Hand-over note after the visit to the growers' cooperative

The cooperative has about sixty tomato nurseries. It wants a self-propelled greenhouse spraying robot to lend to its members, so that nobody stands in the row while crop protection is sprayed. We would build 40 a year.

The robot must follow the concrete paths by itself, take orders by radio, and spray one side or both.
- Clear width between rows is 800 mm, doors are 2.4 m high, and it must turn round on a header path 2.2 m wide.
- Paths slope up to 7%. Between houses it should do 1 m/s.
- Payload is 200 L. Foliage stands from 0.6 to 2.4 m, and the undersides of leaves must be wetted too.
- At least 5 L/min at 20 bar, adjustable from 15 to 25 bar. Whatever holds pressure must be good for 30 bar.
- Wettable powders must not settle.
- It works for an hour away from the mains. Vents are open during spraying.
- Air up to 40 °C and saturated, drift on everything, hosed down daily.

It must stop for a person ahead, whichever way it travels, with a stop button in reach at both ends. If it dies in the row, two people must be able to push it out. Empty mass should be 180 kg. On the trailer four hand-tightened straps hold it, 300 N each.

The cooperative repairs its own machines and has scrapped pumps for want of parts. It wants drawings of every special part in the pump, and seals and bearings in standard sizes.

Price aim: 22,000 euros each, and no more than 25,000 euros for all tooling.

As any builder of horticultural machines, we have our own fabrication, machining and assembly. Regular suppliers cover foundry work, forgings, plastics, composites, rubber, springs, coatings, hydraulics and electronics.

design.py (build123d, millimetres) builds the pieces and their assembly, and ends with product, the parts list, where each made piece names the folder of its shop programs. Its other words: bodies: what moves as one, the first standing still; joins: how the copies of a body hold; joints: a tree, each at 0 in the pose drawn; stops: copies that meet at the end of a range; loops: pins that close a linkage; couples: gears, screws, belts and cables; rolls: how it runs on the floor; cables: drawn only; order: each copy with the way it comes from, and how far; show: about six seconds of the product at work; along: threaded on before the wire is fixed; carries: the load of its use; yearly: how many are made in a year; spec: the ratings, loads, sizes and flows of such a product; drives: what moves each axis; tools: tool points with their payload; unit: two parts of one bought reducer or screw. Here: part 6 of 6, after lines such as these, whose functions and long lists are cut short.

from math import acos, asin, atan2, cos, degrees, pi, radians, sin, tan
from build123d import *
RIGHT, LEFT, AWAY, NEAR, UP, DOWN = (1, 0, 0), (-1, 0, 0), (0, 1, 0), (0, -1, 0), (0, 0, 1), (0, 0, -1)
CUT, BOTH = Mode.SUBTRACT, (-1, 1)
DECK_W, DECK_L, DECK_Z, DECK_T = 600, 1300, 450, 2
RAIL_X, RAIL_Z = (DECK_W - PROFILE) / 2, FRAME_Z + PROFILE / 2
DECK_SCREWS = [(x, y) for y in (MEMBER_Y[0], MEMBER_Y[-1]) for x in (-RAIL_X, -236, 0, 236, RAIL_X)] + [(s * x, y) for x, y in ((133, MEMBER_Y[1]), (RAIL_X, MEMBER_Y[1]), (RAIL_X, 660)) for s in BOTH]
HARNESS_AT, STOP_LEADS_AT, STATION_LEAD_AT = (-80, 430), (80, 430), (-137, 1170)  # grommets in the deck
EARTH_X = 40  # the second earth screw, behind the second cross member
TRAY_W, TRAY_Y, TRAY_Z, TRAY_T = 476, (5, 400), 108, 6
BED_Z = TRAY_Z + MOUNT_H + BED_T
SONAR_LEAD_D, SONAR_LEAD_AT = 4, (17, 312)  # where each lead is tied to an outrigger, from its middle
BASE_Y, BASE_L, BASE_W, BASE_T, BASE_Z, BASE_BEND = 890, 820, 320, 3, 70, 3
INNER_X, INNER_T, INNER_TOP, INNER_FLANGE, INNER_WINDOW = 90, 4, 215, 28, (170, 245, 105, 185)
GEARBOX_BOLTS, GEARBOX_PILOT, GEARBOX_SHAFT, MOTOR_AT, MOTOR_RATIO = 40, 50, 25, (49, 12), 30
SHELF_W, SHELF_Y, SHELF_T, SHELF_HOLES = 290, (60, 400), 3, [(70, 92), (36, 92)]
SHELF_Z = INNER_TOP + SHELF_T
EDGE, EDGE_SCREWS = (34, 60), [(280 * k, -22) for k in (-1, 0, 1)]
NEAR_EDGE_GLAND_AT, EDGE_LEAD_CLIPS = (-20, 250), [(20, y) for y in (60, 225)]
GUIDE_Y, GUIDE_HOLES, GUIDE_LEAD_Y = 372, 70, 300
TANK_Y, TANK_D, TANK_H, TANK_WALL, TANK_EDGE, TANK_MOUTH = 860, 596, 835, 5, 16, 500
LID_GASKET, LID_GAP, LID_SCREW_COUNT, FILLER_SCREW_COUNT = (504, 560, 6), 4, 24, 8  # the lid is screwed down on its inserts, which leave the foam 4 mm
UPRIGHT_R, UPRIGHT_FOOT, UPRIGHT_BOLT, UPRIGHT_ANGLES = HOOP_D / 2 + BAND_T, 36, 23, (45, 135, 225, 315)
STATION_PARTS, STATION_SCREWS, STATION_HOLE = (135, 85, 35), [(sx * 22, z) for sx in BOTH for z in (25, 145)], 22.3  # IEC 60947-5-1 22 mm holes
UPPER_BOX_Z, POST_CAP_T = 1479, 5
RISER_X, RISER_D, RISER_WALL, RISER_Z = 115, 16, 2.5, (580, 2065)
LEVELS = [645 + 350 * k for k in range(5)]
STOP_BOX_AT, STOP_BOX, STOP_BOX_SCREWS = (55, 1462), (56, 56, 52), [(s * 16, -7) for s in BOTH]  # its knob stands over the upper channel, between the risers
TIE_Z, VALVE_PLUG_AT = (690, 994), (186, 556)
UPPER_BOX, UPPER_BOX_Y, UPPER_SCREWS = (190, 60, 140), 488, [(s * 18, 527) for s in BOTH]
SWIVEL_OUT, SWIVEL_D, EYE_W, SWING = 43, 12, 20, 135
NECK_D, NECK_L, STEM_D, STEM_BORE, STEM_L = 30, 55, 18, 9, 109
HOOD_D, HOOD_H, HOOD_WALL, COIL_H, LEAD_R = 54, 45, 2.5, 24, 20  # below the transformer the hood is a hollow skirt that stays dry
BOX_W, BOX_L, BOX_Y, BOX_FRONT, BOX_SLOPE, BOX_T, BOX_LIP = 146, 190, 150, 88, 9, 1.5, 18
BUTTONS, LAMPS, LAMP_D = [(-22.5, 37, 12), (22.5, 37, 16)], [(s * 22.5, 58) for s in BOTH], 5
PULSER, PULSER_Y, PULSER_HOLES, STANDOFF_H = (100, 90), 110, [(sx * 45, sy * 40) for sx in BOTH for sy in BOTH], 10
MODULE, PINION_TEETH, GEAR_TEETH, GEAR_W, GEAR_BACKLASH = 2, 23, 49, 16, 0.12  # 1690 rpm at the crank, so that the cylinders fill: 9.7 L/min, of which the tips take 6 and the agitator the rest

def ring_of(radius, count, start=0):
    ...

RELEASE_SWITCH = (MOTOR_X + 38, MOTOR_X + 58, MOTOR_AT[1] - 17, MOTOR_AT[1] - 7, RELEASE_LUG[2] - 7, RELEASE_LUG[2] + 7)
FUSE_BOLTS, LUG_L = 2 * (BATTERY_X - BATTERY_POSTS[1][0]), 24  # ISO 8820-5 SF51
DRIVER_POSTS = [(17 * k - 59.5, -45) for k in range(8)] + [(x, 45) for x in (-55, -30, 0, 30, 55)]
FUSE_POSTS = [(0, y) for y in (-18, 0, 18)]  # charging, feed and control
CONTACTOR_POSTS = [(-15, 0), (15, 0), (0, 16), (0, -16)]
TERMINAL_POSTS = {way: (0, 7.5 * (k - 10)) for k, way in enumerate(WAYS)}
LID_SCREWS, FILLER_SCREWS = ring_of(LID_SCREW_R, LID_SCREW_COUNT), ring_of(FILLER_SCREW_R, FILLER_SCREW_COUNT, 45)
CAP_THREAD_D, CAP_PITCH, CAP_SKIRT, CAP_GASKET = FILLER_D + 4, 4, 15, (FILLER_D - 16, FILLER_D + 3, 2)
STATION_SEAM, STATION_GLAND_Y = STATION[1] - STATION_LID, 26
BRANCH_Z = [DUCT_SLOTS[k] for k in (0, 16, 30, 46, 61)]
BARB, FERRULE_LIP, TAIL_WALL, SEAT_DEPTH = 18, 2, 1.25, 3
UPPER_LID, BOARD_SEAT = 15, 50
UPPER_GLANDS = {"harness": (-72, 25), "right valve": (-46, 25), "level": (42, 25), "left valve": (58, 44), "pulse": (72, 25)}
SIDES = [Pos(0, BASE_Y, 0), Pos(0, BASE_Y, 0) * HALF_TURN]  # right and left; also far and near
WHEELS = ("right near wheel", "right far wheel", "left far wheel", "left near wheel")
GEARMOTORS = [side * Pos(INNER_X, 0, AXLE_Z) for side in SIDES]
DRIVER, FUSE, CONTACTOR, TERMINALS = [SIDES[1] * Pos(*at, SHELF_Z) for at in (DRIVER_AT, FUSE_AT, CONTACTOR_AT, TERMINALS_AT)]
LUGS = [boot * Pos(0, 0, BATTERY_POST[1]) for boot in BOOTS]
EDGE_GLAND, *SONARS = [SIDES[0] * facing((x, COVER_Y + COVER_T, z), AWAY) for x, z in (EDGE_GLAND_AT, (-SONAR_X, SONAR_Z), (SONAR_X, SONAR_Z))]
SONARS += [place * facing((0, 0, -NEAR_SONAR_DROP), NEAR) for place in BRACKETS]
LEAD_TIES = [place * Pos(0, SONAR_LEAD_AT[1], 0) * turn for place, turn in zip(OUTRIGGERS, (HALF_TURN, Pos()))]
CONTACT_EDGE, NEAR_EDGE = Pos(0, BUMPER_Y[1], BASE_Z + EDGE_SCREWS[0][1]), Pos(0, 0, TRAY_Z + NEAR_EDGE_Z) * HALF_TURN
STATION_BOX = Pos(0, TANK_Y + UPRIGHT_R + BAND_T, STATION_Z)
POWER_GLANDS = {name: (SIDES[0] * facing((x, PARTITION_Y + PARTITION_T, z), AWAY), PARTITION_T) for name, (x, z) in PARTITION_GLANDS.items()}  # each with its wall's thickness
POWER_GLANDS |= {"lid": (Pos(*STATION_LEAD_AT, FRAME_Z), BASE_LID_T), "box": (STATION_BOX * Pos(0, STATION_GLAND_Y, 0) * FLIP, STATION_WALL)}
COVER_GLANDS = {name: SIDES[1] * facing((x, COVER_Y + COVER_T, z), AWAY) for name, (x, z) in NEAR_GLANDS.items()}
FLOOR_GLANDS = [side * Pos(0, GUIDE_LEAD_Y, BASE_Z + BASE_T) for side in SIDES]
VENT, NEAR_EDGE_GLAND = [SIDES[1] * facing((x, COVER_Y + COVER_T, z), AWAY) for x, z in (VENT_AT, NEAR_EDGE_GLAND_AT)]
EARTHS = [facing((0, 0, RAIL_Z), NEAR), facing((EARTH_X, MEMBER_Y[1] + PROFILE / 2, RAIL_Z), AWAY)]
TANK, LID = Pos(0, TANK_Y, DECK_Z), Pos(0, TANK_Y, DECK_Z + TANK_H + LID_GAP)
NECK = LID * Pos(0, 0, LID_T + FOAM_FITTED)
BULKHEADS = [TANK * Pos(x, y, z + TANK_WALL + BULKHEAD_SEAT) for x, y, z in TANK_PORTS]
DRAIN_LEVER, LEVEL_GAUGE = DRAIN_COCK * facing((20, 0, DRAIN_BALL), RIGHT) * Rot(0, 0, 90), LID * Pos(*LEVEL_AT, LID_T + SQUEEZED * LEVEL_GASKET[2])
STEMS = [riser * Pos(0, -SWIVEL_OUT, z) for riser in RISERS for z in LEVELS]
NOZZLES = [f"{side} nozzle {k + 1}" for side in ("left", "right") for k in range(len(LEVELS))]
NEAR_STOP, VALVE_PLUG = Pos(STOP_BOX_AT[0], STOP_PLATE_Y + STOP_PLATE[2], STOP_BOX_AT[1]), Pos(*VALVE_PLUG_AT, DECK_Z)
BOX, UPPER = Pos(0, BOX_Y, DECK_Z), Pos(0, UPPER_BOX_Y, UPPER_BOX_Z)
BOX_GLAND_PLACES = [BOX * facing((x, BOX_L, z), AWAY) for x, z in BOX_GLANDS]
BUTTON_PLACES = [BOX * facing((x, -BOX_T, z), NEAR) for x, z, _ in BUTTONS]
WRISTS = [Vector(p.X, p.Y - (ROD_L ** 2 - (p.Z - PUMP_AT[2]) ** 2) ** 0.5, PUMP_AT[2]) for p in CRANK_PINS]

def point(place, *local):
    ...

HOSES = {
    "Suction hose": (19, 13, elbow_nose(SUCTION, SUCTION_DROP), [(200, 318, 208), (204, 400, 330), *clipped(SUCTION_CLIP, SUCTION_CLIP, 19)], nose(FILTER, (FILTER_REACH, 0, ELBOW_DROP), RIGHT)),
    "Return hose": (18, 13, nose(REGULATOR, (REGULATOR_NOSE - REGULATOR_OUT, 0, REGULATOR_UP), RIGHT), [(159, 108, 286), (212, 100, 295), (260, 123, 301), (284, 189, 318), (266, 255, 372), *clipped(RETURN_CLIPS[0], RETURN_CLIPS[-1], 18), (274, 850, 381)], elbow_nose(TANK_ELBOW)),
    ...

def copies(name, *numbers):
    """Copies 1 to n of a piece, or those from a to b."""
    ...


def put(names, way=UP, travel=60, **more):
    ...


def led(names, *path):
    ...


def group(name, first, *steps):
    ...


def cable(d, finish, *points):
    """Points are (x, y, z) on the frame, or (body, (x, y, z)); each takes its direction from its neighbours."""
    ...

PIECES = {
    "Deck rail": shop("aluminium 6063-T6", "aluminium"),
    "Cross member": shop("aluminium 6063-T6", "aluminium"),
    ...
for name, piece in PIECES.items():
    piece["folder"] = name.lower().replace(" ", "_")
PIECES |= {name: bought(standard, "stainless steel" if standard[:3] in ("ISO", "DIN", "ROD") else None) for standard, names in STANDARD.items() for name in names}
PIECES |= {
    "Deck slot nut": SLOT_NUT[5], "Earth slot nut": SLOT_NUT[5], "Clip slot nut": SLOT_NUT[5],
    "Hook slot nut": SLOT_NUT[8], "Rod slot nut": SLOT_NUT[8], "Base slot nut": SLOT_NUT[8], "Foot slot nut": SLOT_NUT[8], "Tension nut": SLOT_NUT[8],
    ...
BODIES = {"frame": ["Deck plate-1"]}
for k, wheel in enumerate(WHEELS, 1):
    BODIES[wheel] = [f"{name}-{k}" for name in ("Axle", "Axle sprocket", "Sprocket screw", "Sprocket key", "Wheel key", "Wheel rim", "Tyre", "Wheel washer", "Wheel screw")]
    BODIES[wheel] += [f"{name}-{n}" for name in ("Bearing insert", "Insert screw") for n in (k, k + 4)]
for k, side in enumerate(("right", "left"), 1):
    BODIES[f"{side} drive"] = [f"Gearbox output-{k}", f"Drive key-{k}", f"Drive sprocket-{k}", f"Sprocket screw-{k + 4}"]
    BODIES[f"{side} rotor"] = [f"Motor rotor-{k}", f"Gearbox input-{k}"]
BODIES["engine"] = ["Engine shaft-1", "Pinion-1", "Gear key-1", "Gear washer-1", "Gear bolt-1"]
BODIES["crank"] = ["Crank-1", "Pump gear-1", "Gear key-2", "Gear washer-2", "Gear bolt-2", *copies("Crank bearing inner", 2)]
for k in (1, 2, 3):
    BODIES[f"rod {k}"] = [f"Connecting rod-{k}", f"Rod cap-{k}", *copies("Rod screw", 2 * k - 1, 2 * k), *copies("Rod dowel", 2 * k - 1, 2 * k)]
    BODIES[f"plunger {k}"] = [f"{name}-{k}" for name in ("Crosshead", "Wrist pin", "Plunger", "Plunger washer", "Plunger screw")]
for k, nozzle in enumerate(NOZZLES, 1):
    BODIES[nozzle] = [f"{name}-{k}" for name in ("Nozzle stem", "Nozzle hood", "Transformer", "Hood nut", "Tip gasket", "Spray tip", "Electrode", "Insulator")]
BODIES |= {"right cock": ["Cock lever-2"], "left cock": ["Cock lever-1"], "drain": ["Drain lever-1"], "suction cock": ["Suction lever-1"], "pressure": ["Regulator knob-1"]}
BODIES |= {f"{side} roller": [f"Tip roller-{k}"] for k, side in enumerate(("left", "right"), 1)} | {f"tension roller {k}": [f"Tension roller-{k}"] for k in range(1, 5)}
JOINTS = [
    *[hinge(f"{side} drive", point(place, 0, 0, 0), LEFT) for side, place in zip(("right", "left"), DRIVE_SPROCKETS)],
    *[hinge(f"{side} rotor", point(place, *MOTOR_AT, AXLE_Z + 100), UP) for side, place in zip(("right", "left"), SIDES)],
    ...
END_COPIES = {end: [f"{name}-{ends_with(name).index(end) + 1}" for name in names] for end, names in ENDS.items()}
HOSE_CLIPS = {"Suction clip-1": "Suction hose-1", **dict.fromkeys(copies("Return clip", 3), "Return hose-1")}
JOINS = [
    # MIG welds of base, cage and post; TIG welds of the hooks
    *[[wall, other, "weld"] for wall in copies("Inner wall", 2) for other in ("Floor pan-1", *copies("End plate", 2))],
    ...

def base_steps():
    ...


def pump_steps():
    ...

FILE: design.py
def deck_steps():
    on_rails = [f"Deck slot nut-{k}" for k, (x, _) in enumerate(DECK_SCREWS, 1) if abs(x) == RAIL_X]
    on_members = [name for name in copies("Deck slot nut", len(DECK_SCREWS)) if name not in on_rails]
    return [
        put(copies("Hook slot nut", 4), NEAR, 1000), put(copies("Cross member", 6), RIGHT), put(copies("Frame screw", 6), LEFT, 90),
        put([*on_members, *copies("Earth slot nut", 2), "Clip slot nut-1", *copies("Rod slot nut", 4), *copies("Base slot nut", 8), *copies("Foot slot nut", 4)], RIGHT, 520),
        put("Deck rail-2", RIGHT), put(copies("Hook slot nut", 5, 8), NEAR, 1000), put(copies("Frame screw", 7, 12), RIGHT, 90), put(on_rails + copies("Clip slot nut", 2, 4), NEAR, 1320),
        put("Deck plate-1"), put(copies("Deck screw", len(DECK_SCREWS))), put("Earth washer-1", NEAR), put("Earth screw-1", NEAR), put("Earth washer-2", AWAY), put("Earth screw-2", AWAY), put(copies("Grommet", 3)),
        *[step for k, s in ((1, -1), (2, -1), (3, 1), (4, 1)) for step in (group(f"hook {k}", f"Hook plate-{k}", put(f"Hook-{k}", (s, 0, 0))), put(f"@hook {k}", (s, 0, 0)), put(copies("Hook screw", 2 * k - 1, 2 * k), (s, 0, 0)))],
        group("cage", "Hoop-1", *[put(f"Upright-{k}", (cos(radians(a)), sin(radians(a)), 0)) for k, a in enumerate(UPRIGHT_ANGLES, 1)], put("Hoop-2", UP, 280), put("Hoop-3"), put("Station plate-1", AWAY)),
        put("@cage"), put(copies("Cage bolt", 4), UP, 40), put(copies("Cage washer", 4), DOWN), put(copies("Cage nut", 4), DOWN),
        group("station", "Station box-1", put("Power gland-5", DOWN), led("Power gland nut-5", (0, 0, 10), (0, 50, 0))), put("@station", AWAY), put(copies("Station screw", 4), AWAY),
        group("station lid", "Station lid-1", put(["Stop button-1", "Key switch-1", "Charge socket-1"], AWAY), put(copies("Switch nut", 3), NEAR)), put("@station lid", AWAY), put(copies("Station lid screw", 4), AWAY),
        put(["Deck cock-1", *copies("Cock lever", 2)]), put("Valve plug-1"),
        group("cross", "Cross fitting-1", put("Air chamber-1", LEFT), put("Gauge elbow-1", RIGHT), put("Gauge-1", DOWN)), put("@cross", DOWN),
        put(copies("Rod washer", 4), DOWN), put(copies("Tray rod", 4), DOWN),
        group("tray", "Tray-1", put("Corner guard-1", (-1, -1, 0)), put("Corner guard-2", (1, -1, 0)),
              put(copies("Lead clip", 2)), put(copies("Engine mount", 4)), put(copies("Mount screw", 4), DOWN),
              *[step for k in (1, 2) for step in (group(f"bracket {k}", f"Sensor bracket-{k}", put(f"Obstacle sensor-{k + 2}", NEAR), put(f"Sensor nut-{k + 2}", AWAY)), put(f"@bracket {k}", DOWN))], put(copies("Bracket screw", 4), DOWN),
              group("pump", "Crankcase-1", *pump_steps()), put("@pump"), led(copies("Mount nut", 2), (0, 0, 12), (0, -120, 0)), led(copies("Mount nut", 3, 4), (0, 0, 12), (0, 60, 0)),
              group("near edge", "Edge bracket-1", put("Contact edge-2", NEAR), put(copies("Edge screw", 4, 6), AWAY)), put("@near edge"), put(copies("Edge bracket screw", 3))),
        put("@tray", DOWN, 330), put(copies("Tray screw", 4), DOWN),
    ]


def riser_steps(k):
    """Brazed first, then fitted with its five nozzles."""
    first, last, out = 5 * k - 4, 5 * k, NEAR if k == 1 else AWAY
    five = lambda name: copies(name, first, last)
    return [
        *[put(f"Swivel stub-{first + n}", UP, RISER_Z[1] + 30 - z) for n, z in enumerate(LEVELS)], put(f"Riser foot-{k}", DOWN), put(f"Riser plug-{k}"),
        put(f"Hose elbow-{k}", DOWN), put(five("Stop pin"), out), put(five("Stub cap"), -Vector(out)), put(five("Swivel O-ring"), out), put(five("Outer O-ring"), out),
        put(five("Nozzle stem"), out), put(five("Thrust washer"), out), put(five("Disc spring"), out), put(five("Swivel washer"), out), put(five("Swivel nut"), out),
        put(five("Nozzle hood"), DOWN), put(five("Transformer"), DOWN), put(five("Hood nut"), DOWN), put(five("Tip gasket"), DOWN), put(five("Spray tip"), DOWN),
        *[step for n in range(first, last + 1) for step in (group(f"ring {n}", f"Electrode-{n}", put(f"Insulator-{n}")), put(f"@ring {n}", DOWN))],
    ]


def hose_steps(hose):
    """Both ends are crimped on the bench; the finished hose is led along its way, and its two nuts are screwed on."""
    steps = []
    for k, (_, way) in enumerate(HOSES[hose][2::2]):
        (tail, nut, ferrule), end = END_COPIES[hose, k], f"{hose} end {k + 1}"
        steps += [put(ferrule, -way, BARB + 6), group(end, tail, put(nut, way, 40)), put("@" + end, -way, BARB + 6)]
    return [group(hose, hose + "-1", *steps), {"put": ["@" + hose], "in_place": "threaded"}]


ORDER = [
    {"put": ["Floor pan-1"]}, *base_steps(),
    group("deck", "Deck rail-1", *deck_steps()), put("@deck", UP, 330), led(copies("Base screw", 8), (0, 0, -30)), put(copies("Spacer screw", 3, 4), DOWN, 55),
    *[step for k, s in ((1, 1), (3, -1)) for step in (
        led(copies("Wheel key", k, k + 1), (0, 0, -10), (s * 80, 0, 0)), *[put([f"Wheel rim-{n}", f"Tyre-{n}"], (s, 0, 0), 140) for n in (k, k + 1)],
        put(copies("Wheel washer", k, k + 1), (s, 0, 0)), put(copies("Wheel screw", k, k + 1), (s, 0, 0)))],
    # The agitator has no room to turn in the tank: it is screwed into its bulkhead on the bench, and aimed before the nut is drawn tight
    group("tank", "Tank-1", *[step for k, fitted in enumerate(([], [put("Agitator-1")], []), 1) for step in (group(f"port {k}", f"Bulkhead-{k}", put(f"Bulkhead gasket-{k}", DOWN, 80), *fitted), led(f"@port {k}", (0, 0, 100), (-150, 0, 0), (0, 0, 1050)))],
          put(copies("Bulkhead nut", 3), DOWN, 80), *[led(f"Tank insert-{k}", (0, 0, -30), (-x / 2, -y / 2, 0), (0, 0, 90)) for k, (x, y) in enumerate(LID_SCREWS, 1)],
          group("lid", "Tank lid-1", put("Neck gasket-1"), put("Filler neck-1"), put(copies("Neck screw", FILLER_SCREW_COUNT)), put(copies("Lid nut", FILLER_SCREW_COUNT), DOWN), put("Level gasket-1"), put("Level gauge-1", UP, 1050), put("Level nut-1", DOWN, 1050)),
          put("Lid gasket-1"), put("@lid", UP, 1060), put(copies("Lid screw", LID_SCREW_COUNT)), put("Filler basket-1", UP, 180), put("Filler gasket-1"), put("Filler cap-1")),
    put("@tank", UP, 660), put(["Suction filter-1", "Suction lever-1"], DOWN, 30), put("Tank elbow-1", DOWN, 30), put(["Drain cock-1", "Drain lever-1"], DOWN, 30),
    group("post", "Post foot-1", put("Post-1"), put(copies("Post sleeve", 2), NEAR), put("Gusset-1", LEFT), put("Gusset-2", RIGHT), put("Valve arm-1", AWAY), put("Valve plate-1", AWAY), put("Stop plate-1", RIGHT), put("Post cap-1"),
          group("right valve", ["Solenoid valve-1", "Solenoid coil-1"], put("Hose end-1", DOWN), put("Hose end-2")), put("@right valve", AWAY),
          group("left valve", ["Solenoid valve-2", "Solenoid coil-2"], put("Hose elbow-3", RIGHT), put("Hose elbow-4", LEFT)), put("@left valve", AWAY), put(copies("Valve screw", 4), NEAR, 100),
          put("Upper box-1"), put(copies("Upper box screw", 2), DOWN), led(copies("Upper box nut", 2), (0, 0, 15), (0, -70, 0)), put(copies("Gland", 14, 18), DOWN), led("Antenna-1", (0, 0, -10), (0, -70, 0)),
          put("Controller board-1", NEAR), put(copies("Board screw", 5, 8), NEAR), put("Upper lid-1", NEAR), put(copies("Upper lid screw", 4), NEAR),
          put(["Stop box-1", "Stop knob-1"], RIGHT), put(copies("Stop box screw", 2), NEAR)),
    led("@post", (0, 0, 60), (0, -600, 0)), put(copies("Foot screw", 4), UP, 40),
    group("boom", "Clamp channel-1", put(copies("Clamp base", 2), AWAY), put(copies("Pipe clamp", 2), AWAY),
          *[step for k in (1, 2) for step in (group(f"riser {k}", f"Riser-{k}", *riser_steps(k)), put(f"@riser {k}", AWAY, 120))],
          put(copies("Pipe clamp", 3, 4), NEAR), group("upper channel", "Clamp channel-2", put(copies("Clamp base", 3, 4), AWAY)), put("@upper channel", NEAR), put(copies("Pipe clamp", 5, 8), AWAY), put(copies("Clamp cover", 4), AWAY), put(copies("Clamp screw", 8), AWAY),
          put("Duct-1", AWAY), put(copies("Duct washer", 2), AWAY), put(copies("Duct screw", 2), AWAY), put(copies("Branch plug", 5), AWAY), put("Duct lid-1", AWAY)),
    put("@boom", NEAR, 520), put(copies("Channel bolt", 2), NEAR), put(copies("Channel nut", 2), AWAY, 20),
    group("box", "Box chassis-1", put(copies("Standoff", 4), DOWN), put(copies("Box cover nut", 2), RIGHT, 10), put(copies("Box cover nut", 3, 4), LEFT, 10),
          put("Box panel-1", NEAR), put(copies("Panel screw", 2), NEAR), put(copies("Panel nut", 2), AWAY, 20),
          put(["Charge button-1", "Panel stop-1", *copies("Lamp", 2)], NEAR), put(["Charge button nut-1", "Panel stop nut-1", *copies("Lamp nut", 2)], AWAY, 30), put(copies("Gland", 11, 13), AWAY), put(copies("Gland nut", 12, 14), NEAR, 30), put("Pulse board-1", UP, 120), put(copies("Board screw", 4), UP, 120)),
    put("@box", UP, 40), put(copies("Box foot screw", 4), UP, 130), led(copies("Box foot nut", 2), (0, 0, -47), (-320, 0, 0)), put(copies("Box foot nut", 3, 4), DOWN, 15), put("Box cover-1", UP, 130), put(copies("Box cover screw", 2), LEFT, 20), put(copies("Box cover screw", 3, 4), RIGHT, 20),
    *[step for hose in HOSES for step in hose_steps(hose)],
    *[{"put": [clip], "in_place": "opened"} for clip in HOSE_CLIPS], put(copies("Clip screw", 4), DOWN, 20),
    *[{"put": [tie], "in_place": "tied"} for tie in copies("Cable tie", 2) + copies("Lead tie", 2)],
]


def onto(place, post, high):
    """The last two points of a lead that comes down on a terminal post."""
    return point(place, *post, high + 34), point(place, *post, high + 8)


def off(place, post, high):
    return onto(place, post, high)[::-1]


def driver(k):
    return onto(DRIVER, DRIVER_POSTS[k], 35)


def terminal(way):
    return onto(TERMINALS, TERMINAL_POSTS[way], 30)


def fuse(k):
    return onto(FUSE, FUSE_POSTS[k], 30)


def contactor(k):
    return onto(CONTACTOR, CONTACTOR_POSTS[k], 58)


def out_of(gland, high=20):
    """Points on a gland's axis, from behind its thread to beyond its cap."""
    return [point(gland, 0, 0, z) for z in (-14, -8, high, high + 6)]


def into(name):
    """Through a power gland, from its cap to its thread."""
    return out_of(POWER_GLANDS[name][0], 25)[::-1]


def under_the_shelves(k):
    """Between the gearboxes and up through the second grommet, one lead over the other."""
    z, (x, y) = 140 + 10 * k, ring_of(3.5, 3, 180)[k]
    x, y, _ = point(SIDES[1], SHELF_HOLES[1][0] - x, SHELF_HOLES[1][1] - y, 0)
    return (0, 1130, z), (0, 1000, z), (0, 850, z), (-2, 816, z + 2), (x + 12, y, 178 + 2 * k), *[(x, y, z) for z in (204, 212, 226, 244)], (x - 12, 764, 292 + 4 * k)


def near_sonar_lead(s, gland):
    x, y, z = point(LEAD_TIES[s > 0], SONAR_LEAD_AT[0], 0, SONAR_LEAD_D / 2)
    return point(SONARS[2 + (s > 0)], 0, 0, -45), (s * 131, 180, 80), (x, y - 60, z + 2), *[(x, y + dy, z) for dy in (-20, 0, 20, 40)], (x, y + 70, z + 4), (s * 126, 420, 100), (s * 84, 428, 190), (s * 63, 432, 238), *out_of(COVER_GLANDS[gland])[::-1]


def release_lead(side):
    x0, x1, y0, y1, z0, z1 = RELEASE_SWITCH
    return [point(GEARMOTORS[side], x, (y0 + y1) / 2, (z0 + z1) / 2) for x in (x1, x1 + 5)]


def nozzle_lead(k):
    level, slot, stem, right = LEVELS[k % 5], BRANCH_Z[k % 5], STEMS[k], k >= 5
    sag = -1.3 if k == 5 else 1
    loop = [(-40, 378, (slot + level) / 2 + 4 * sag), (0, 364, level + 18 * sag), (50, 374, level + 25 * sag), (86, 422, level + 10)] if right else [(-58, 372, slot + 10), (-76, 352, level + 32)]
    return cable(4, "black rubber", (-63.5, 416, slot), (-54 + 4 * right, 411, slot), (-53 + 4 * right, 398, slot), *loop, *[(NOZZLES[k], point(stem, LEAD_R, 0, z)) for z in (-30, -NECK_L - HOOD_WALL)])


def to_controller(gland, terminal_x):
    """Up through a gland of the upper box to a terminal of the board."""
    x, y, _ = point(UPPER, *UPPER_GLANDS[gland], 0)
    return *[(x, y, UPPER_BOX_Z + z) for z in (-28, -22, 6, 11)], ((x + terminal_x) / 2, min(y + 6, 526), 1507), (terminal_x, 536.4, 1516)


def up_the_duct(dy, gland, terminal_x):
    x = UPPER_GLANDS[gland][0]
    return (-40, 418 + dy, 1360), (-48, 417.5 + dy, 1398), (-68, 417.5 + dy, 1406), (-82, 419 + dy, 1406), (-97, 442, 1407), (x - 10, 490, 1414), *to_controller(gland, terminal_x)


def from_battery(s):
    """From an outer post, along the side wall."""
    return *[point(LUGS[0 if s < 0 else 3], 0, y, 3) for y in (LUG_L - 4, LUG_L + 2)], (s * 147, 1198, 380), (s * 149, 1160, 381), (s * 146, 1060, 379), *into("plus" if s > 0 else "minus"), (s * 135, 900, 376)


def phase_lead(s, k):
    """One of a motor's three leads, side by side."""
    x, y, z = point(SIDES[s < 0], INNER_X + 9, MOTOR_AT[1], 294 + 6 * k)
    return cable(6, "#d9731e plastic", (x, y, z), (x + s * 10, y - 1, z), (s * 130, y - 26, z), (s * 112, 812, z + 12), (15 + s * (88 - 20 * k), 768, z + 22), *driver(k if s > 0 else 7 - k))


def guide_lead(k):
    """From a guide sensor's plug up through the floor."""
    return *[point(SIDES[k], 0, y, z) for y, z in ((GUIDE_Y - 25, 56), (GUIDE_Y - 38, 52), (GUIDE_LEAD_Y + 12, 45))], *out_of(FLOOR_GLANDS[k])


BOARD_TOP = DECK_Z + STANDOFF_H + 1.6
# Supply and wiring
#   24 V, 50 Ah: two batteries in series, with the 125 A main fuse as their link -> 150 A contactor -> motor driver, by 16 mm2 leads; the driver draws 100 A at most
#   Each motor takes 52 A rated and 156 A peak by three 10 mm2 leads; its brake (24 V, 0.5 A) and encoder (5 V) hang on the driver
#   The fuse box beside the contactor feeds the charging socket (15 A, way "charge") and the controls (5 A, way "24 V"); the battery room holds no contact
#   Stop loop: way "24 V" -> key switch -> far stop button -> way "far loop" -> panel stop -> way "near loop" -> mast stop -> way "supply";
#   so each stop button cuts the drives, the brakes fall in, the valves shut and the engine stops
#   Contactor: way "supply" -> the controller's run relay -> way "run" -> far contact edge -> way "edge" -> right release contact -> way "release" -> left release contact -> way "near edge" -> near contact edge -> way "coil";
#   so the drives are dead while a brake is released by hand or an edge is pushed. The relay opens when a sonar's output or "ready" falls, the radio is lost or the processor hangs,
#   and stays open until a new order comes. With the service end leading, the controller holds the speed to 0.2 m/s
#   Cores of the cables that end on the terminal block, whose ways "minus" and "earth" are bridged:
#     control station, 4 x 1.5 mm2: 24 V, far loop, charge, minus
#     harness to the controller board: supply, minus, run, engine, CAN high, CAN low, ready, and one for each sonar
#     motor driver: CAN high, CAN low, ready, supply, minus; two guide sensors: CAN high, CAN low, supply, minus
#     four obstacle sensors: a way for each output, which is high while its way is clear, supply, minus
#     panel stop: far loop, near loop; mast stop: near loop, supply; far contact edge: run, edge; release contacts: edge, release and release, near edge; near contact edge: near edge, coil
#     engine: its stop lead on "engine", its block on "earth"
#   Controller board: 3.3 V from its converter; outputs for two valves (0.4 A each) and the pulse board (0.2 A), relays for the engine's stop lead and the contactor (0.3 A), an input for the tank's low-level contact, a radio on the antenna
#   Pulse board: 12 V pulses -> trunk lead in the duct -> five branch plugs -> ten transformers -> 4 kV on the electrodes; the white button and two lamps on its panel
#   Earth: way "earth" -> base, deck frame and engine block; engine bed -> tray; a wire drags on the floor; the liquid is earthed through the brass pump head
#   A cable of several cores is drawn as one line to the way of its first core, and its small lugs and plugs are left out
CABLES = [
    cable(8, "red plastic", *from_battery(1), (140, 700, 372), (96, 604, 352), *contactor(0)),
    cable(8, "red plastic", *contactor(1)[::-1], (29, 612, 346), (25, 715, 328), *driver(3)),
    cable(8, "black rubber", *from_battery(-1), (-112, 812, 380), (-30, 764, 348), *driver(4)),
    *[phase_lead(s, k) for s in BOTH for k in range(3)],
    cable(4, "grey plastic", (96, 902, 358), (114, 894, 358), (116, 840, 356), (84, 700, 330), *driver(8)),
    cable(4, "grey plastic", (82, 902, 381), (102, 892, 381), (102, 840, 372), (58, 700, 334), *driver(9)),
    cable(4, "grey plastic", (-82, 878, 381), (-100, 868, 381), (-90, 830, 366), (-28, 700, 322), *driver(11)),
    cable(4, "grey plastic", (-96, 878, 358), (-114, 870, 358), (-114, 820, 352), (-54, 700, 318), *driver(12)),
    cable(5, "red plastic", *contactor(0)[::-1], (82, 576, 334), (116, 577, 318), *fuse(1)),
    cable(3, "red plastic", *fuse(0)[::-1], (112, 630, 306), (30, 690, 310), (-62, 700, 308), *terminal("charge")),
    cable(3, "red plastic", *fuse(2)[::-1], (110, 560, 306), (40, 620, 304), (-60, 692, 308), *terminal("24 V")),
    cable(3, "black rubber", *driver(4)[::-1], (-8, 728, 308), (-66, 676, 304), *terminal("minus")),
    cable(9, "black rubber", point(STATION_BOX, 0, STATION_GLAND_Y, 26), *out_of(POWER_GLANDS["box"][0], 25), (-22, 1192, 690), (-112, 1176, 550), *[(*STATION_LEAD_AT, z) for z in (470, 445)], *into("lid"),
          (-138, 1160, 360), (-138, 1120, 334), (-136, 1040, 330), *into("station"), (-140, 870, 328), (-122, 770, 320), *terminal("24 V")),
    *[cable(2.5, "red plastic", *[point(STATION_BOX, s * x, y, z) for x, y, z in ((4, 24, 12), (12, 16, 30), (14, 10, high - 20), (8, 12, high - 4), (5, 20, high))]) for s, high in zip(BOTH, STATION_PARTS)],
    cable(2.5, "red plastic", *[point(STATION_BOX, 0, y, z) for y, z in ((20, STATION_PARTS[1] + 5), (10, STATION_PARTS[1] + 14), (10, STATION_PARTS[0] - 14), (20, STATION_PARTS[0] - 5))]),
    cable(4, "black rubber", point(BUTTON_PLACES[1], 0, 0, -22), (23, 200, 488), (28, 280, 506), *out_of(BOX_GLAND_PLACES[2]), (42, 388, 504), (70, 418, 482), (77, 429, 458), (77, 430, 440), (92, 432, 372), *out_of(COVER_GLANDS["panel stop"])[::-1],
          (76, 530, 362), (-10, 620, 356), (-72, 678, 322), *terminal("far loop")),

    cable(4, "grey plastic", *[point(NEAR_STOP, 0, STOP_BOX[1] / 2, z) for z in (-69, -85)], (30, 432, 1300), (19, 427, 1150), (18.5, 427, TIE_Z[1]), (24, 436, 900), (52, 456, 790), (79, 466, 730), (82, 468, 640), (82, 468, 540), (83, 446, 478), (83, 431, 456), (83, 430, 440),
          (70, 432, 372), *out_of(COVER_GLANDS["mast stop"])[::-1], (44, 524, 358), (-40, 566, 334), *terminal("near loop")),
    cable(4, "black rubber", point(CONTACT_EDGE, 24, 8, EDGE[0] / 2), (23, 1376, 88), (8, 1354, 115), *out_of(EDGE_GLAND)[::-1], (0, 1230, 134), *under_the_shelves(0), (-70, 640, 316), *terminal("run")),
    cable(SONAR_LEAD_D, "black rubber", point(NEAR_EDGE, -20, 8, EDGE[0] / 2), (20, 4, 156), (20, 24, 146), (20, 38, 122), *[(x, y + dy, TRAY_Z + 3) for x, y in EDGE_LEAD_CLIPS for dy in (-6, 6)], (20, 300, 111), (20, 385, 112), (20, 412, 128), (20, 426, 180), (20, 432, 234),
          *out_of(NEAR_EDGE_GLAND)[::-1], (6, 512, 255), (-40, 538, 272), (-70, 555, 289), *terminal("near edge")),
    cable(3, "black rubber", *release_lead(0), (124, 878, 343), (122, 840, 344), (70, 770, 348), (-20, 712, 338), (-70, 680, 312), *terminal("edge")),
    cable(3, "black rubber", *release_lead(1), (-122, 888, 351), (-126, 872, 352), (-124, 830, 344), (-102, 720, 320), *terminal("release")),
    cable(3, "red plastic", *terminal("coil")[::-1], (-60, 600, 316), (20, 570, 332), *contactor(2)),
    cable(3, "black rubber", *terminal("minus")[::-1], (-60, 654, 318), (14, 606, 330), *contactor(3)),
    cable(3, "#3f9b4b plastic", *terminal("earth")[::-1], (-104, 680, 296), (-116, 780, 262), (-110, 810, 238), (-108, 815, SHELF_Z + 2)),
    cable(4, "#3f9b4b plastic", *terminal("earth")[::-1], (-60, 620, 324), (10, 540, 348), *out_of(COVER_GLANDS["earth"]), (EARTH_X, 420, 372), (EARTH_X, 395, 402), point(EARTHS[1], 0, 7.5, 2)),
    cable(3, "#3f9b4b plastic", (-113, 375, BED_Z + 2), (-134, 376, 142), (-172, 372, 136), (-204, 367, 114), (-222, 365, TRAY_Z + 2)),
    cable(4, "steel", (GUIDE_HOLES, BASE_Y + GUIDE_Y, BASE_Z - 29), (GUIDE_HOLES, 1255, 22), (GUIDE_HOLES, 1225, 5), (GUIDE_HOLES, 1170, 2)),
    *[cable(4, "black rubber", *[point(SONARS[k - 1], 0, 0, z) for z in (-45, -55)], (s * 36, 1205, 158), *under_the_shelves(k), (-72, 690, 308), *terminal(f"far sonar {k}")) for k, s in enumerate(BOTH, 1)],
    cable(SONAR_LEAD_D, "black rubber", *near_sonar_lead(-1, "left sonar"), (-62, 520, 262), (-74, 560, 304), *terminal("near sonar 1")),
    cable(SONAR_LEAD_D, "black rubber", *near_sonar_lead(1, "right sonar"), (44, 520, 262), (-20, 544, 296), (-70, 568, 304), *terminal("near sonar 2")),
    cable(5, "black rubber", *guide_lead(0), (0, 1165, 124), (0, 1130, 125), (0, 1000, 125), (0, 850, 125), (0, 815, 125), (-40, 790, 150), (-72, 798, 195), (-72.8, 798, 210), (-72.8, 798, 226), (-73, 797, 244), (-72, 760, 300), (-76, 668, 310), *terminal("CAN high")),
    cable(5, "black rubber", *guide_lead(1), (-4, 615, 124), (-50, 760, 150), (-67, 797, 195), (-67.2, 798, 210), (-67.2, 798, 226), (-67, 797, 244), (-66, 760, 300), (-70, 668, 310), *terminal("CAN high")),
    cable(5, "grey plastic", *driver(10)[::-1], (-6, 654, 314), (-62, 644, 308), *terminal("CAN high")),
    cable(4, "black rubber", *terminal("engine")[::-1], (-88, 548, 296), (-98, 520, 262), *out_of(COVER_GLANDS["engine"]), (-116, 424, 228), (-152, 390, 192), (-160, 345, 190)),
    cable(6, "black rubber", *terminal("supply")[::-1], (-83, 556, 336), *out_of(COVER_GLANDS["harness"]), (-81, 431, 372), (-82, 430, 410), (-82, 430, 456), (-72, 434, 530), (-46, 421, 595), (-40, 418, 640), (-40, 418, 1000), *up_the_duct(2, "harness", -62)),
    *[cable(2.5, "red plastic", (146 + 6 * s, 500, 720), (154 + 8 * s, 502, 694), (144, 510, 660 - 8 * s), (120 + 2 * s, 524, 616), (109 + 2 * s, 532, 540), (108 + 3 * s, 538, 476), (122, 548 + 5 * s, 453), *[point(VALVE_PLUG, x, 2 * s, 6) for x in (-34, -19)]) for s in BOTH],
    cable(4, "black rubber", *[point(VALVE_PLUG, x, 0, 6) for x in (19, 26)], (226, 542, 453), (208, 526, 452.5), (150, 520, 452.5), (96, 514, 453.5), (50, 490, 462), (-10, 462, 461), (-50, 444, 476), (-56, 430, 530), (-42, 416, 595), (-40, 412, 640), (-40, 412, 1000), *up_the_duct(-3, "right valve", -43)),
    cable(2.5, "black rubber", *[point(UPPER, 12, y, z) for y, z in ((33, UPPER_BOX[2] - 4), (34, UPPER_BOX[2] - 20), (42, 110), (BOARD_SEAT - 1.6, 108))]),
    cable(4, "black rubber", (21, 500, 840), (22, 496, 870), (15, 448, 945), (14, 434, TIE_Z[1]), (13, 435, 1040), (10, 436, 1180), (10, 440, 1290), (16, 456, 1340), (46, 508, 1405), *to_controller("left valve", 58)),
    cable(4, "grey plastic", *to_controller("pulse", 65)[::-1], (56, 488, 1400), (24, 440, 1250), (21, 436, TIE_Z[1]), (21, 436, TIE_Z[0]), (0, 442, 616), (-22, 426, 602), (-22, 406, 584), (-19, 386, 526), *out_of(BOX_GLAND_PLACES[1])[::-1], (-24, 304, 504), (-36, 290, 484), (-38, 288, BOARD_TOP)),
    cable(3, "black rubber", point(LEVEL_GAUGE, 30, 0, 10), (52, 650, 1303), (66, 612, 1306), (58, 580, 1322), (40, 550, 1366), (34, 530, 1408), (38, 518, 1434), *to_controller("level", 24)),
    cable(2, "steel", point(NECK, 0, CAP_THREAD_D / 2 + 4, 16), point(LID, 0, 150, 8), point(LID, 50, 190, 6), point(LID, 90, 130, 7), point(NECK, *FILLER_SCREWS[0], 6)),  # the filler cap's tether
    cable(5, "black rubber", (-20, 296, BOARD_TOP), (-22, 299, 480), (-36, 312, 502), *out_of(BOX_GLAND_PLACES[0]), (-46, 386, 524), (-62, 402, 572), (-68, 411, 612), (-68, 411.5, BRANCH_Z[0] - 7)),
    *[cable(5, "black rubber", (-68, 408, low + 7), (-68, 408, (low + high) / 2), (-68, 408, high - 7)) for low, high in zip(BRANCH_Z, BRANCH_Z[1:])],
    *[nozzle_lead(k) for k in range(len(NOZZLES))],
    *[cable(2.5, "grey plastic", (x, BOX_Y + y, DECK_Z + z), (x, BOX_Y + 45, DECK_Z + z), (x + dx, BOX_Y + 68, DECK_Z + 30), (x + dx, BOX_Y + 72, BOARD_TOP)) for x, y, z, dx in [(x, 20.5, z, 5) for x, z, _ in BUTTONS[:1]] + [(x, 12.5, z, -5) for x, z in LAMPS]],
]

AIM = {nozzle: angle for nozzle, angle in zip(NOZZLES, 2 * (110, 100, 90, 90, 80))}
product = {
    "name": "Greenhouse spraying robot",
    "yearly": 40,
    "pieces": PIECES,
    "bodies": BODIES,
    "joins": JOINS,
    "joints": JOINTS,
    "stops": [{"joint": nozzle, "at": end, "between": [f"Nozzle stem-{k}", f"Stop pin-{k}"]} for k, nozzle in enumerate(NOZZLES, 1) for end in (0, SWING)],
    "loops": [{"between": [f"rod {k}", f"plunger {k}"], "at": list(wrist), "axis": list(RIGHT)} for k, wrist in enumerate(WRISTS, 1)],
    "couples": [
        *[{"follows": wheel, "drive": f"{wheel.split()[0]} drive", "between": [f"Axle sprocket-{k}", f"Drive sprocket-{(k + 1) // 2}"], "belt": f"Chain-{k}"} for k, wheel in enumerate(WHEELS, 1)],
        *[{"follows": f"{side} rotor", "drive": f"{side} drive", "ratio": MOTOR_RATIO, "between": [f"Gearbox input-{k}", f"Gearbox output-{k}"], "unit": True} for k, side in enumerate(("right", "left"), 1)],
        {"follows": "crank", "drive": "engine", "ratio": -PINION_TEETH / GEAR_TEETH, "between": ["Pump gear-1", "Pinion-1"]},
    ],
    "rolls": {"along": list(AWAY), "wheels": [[wheel, f"Tyre-{k}"] for k, wheel in enumerate(WHEELS, 1)], "driven_by": WHEELS[0]},
    # 2.39 N m x 30 x 0.85 at the gearbox, and three times that at the driver's 156 A; 15:25 to the wheels gives 100 and 300 N m a side, and 1.26 m/s.
    # A turn on the spot with the tank full takes 245 N m a side for each unit of floor friction. Only turning may use the peak: the driver holds
    # what both sides push or brake together to 35 N m each, and the brakes give 30; the far wheels lift from 42 N m empty, 68 full.
    # The engine gives 1.1 kW at 3600 rpm.
    "drives": [
        *[{"joint": f"{side} drive", "by": [f"Motor stator-{k}", f"Motor rotor-{k}"], "rated": 60, "peak": 180, "speed": 800, "brake": True} for k, side in enumerate(("right", "left"), 1)],
        {"joint": "engine", "by": ["Engine block-1", "Engine shaft-1"], "rated": 2.9, "peak": 3.2, "speed": 21600},  # started by hand and governed by itself; the controller only stops it
    ],
    "tools": [{"on": "Tank-1", "at": [0, TANK_Y, DECK_Z + 370], "payload_kg": 200}],
    "carries": [{"on": ["Tank-1"], "newtons": 2000}],
    "cables": CABLES,
    "order": ORDER,
    "show": [
        {"move": AIM, "seconds": 1.2},
        {"move": {"engine": 1800, "left drive": 540, "right drive": 540}, "seconds": 2.2, "steady": True},
        {"move": {"engine": 3600, "left drive": 0, "right drive": 0}, "seconds": 2.2, "steady": True},
        {"move": dict.fromkeys(NOZZLES, 0), "seconds": 1},
    ],
    "spec": {
        "grams": 180000,
        "volts": 24,
        "loads": [{"in": name, "bar": 30} for name in ("Valve block-1", "Manifold-1", "Riser-1")],
        "flows": [{"of": "water", "bar": 20, "in": list(point(BULKHEADS[0], 0, 0, -30)), "out": list(point(STEMS[0], 0, 0, 2 - STEM_L)), "bore": 2}],
    },
}
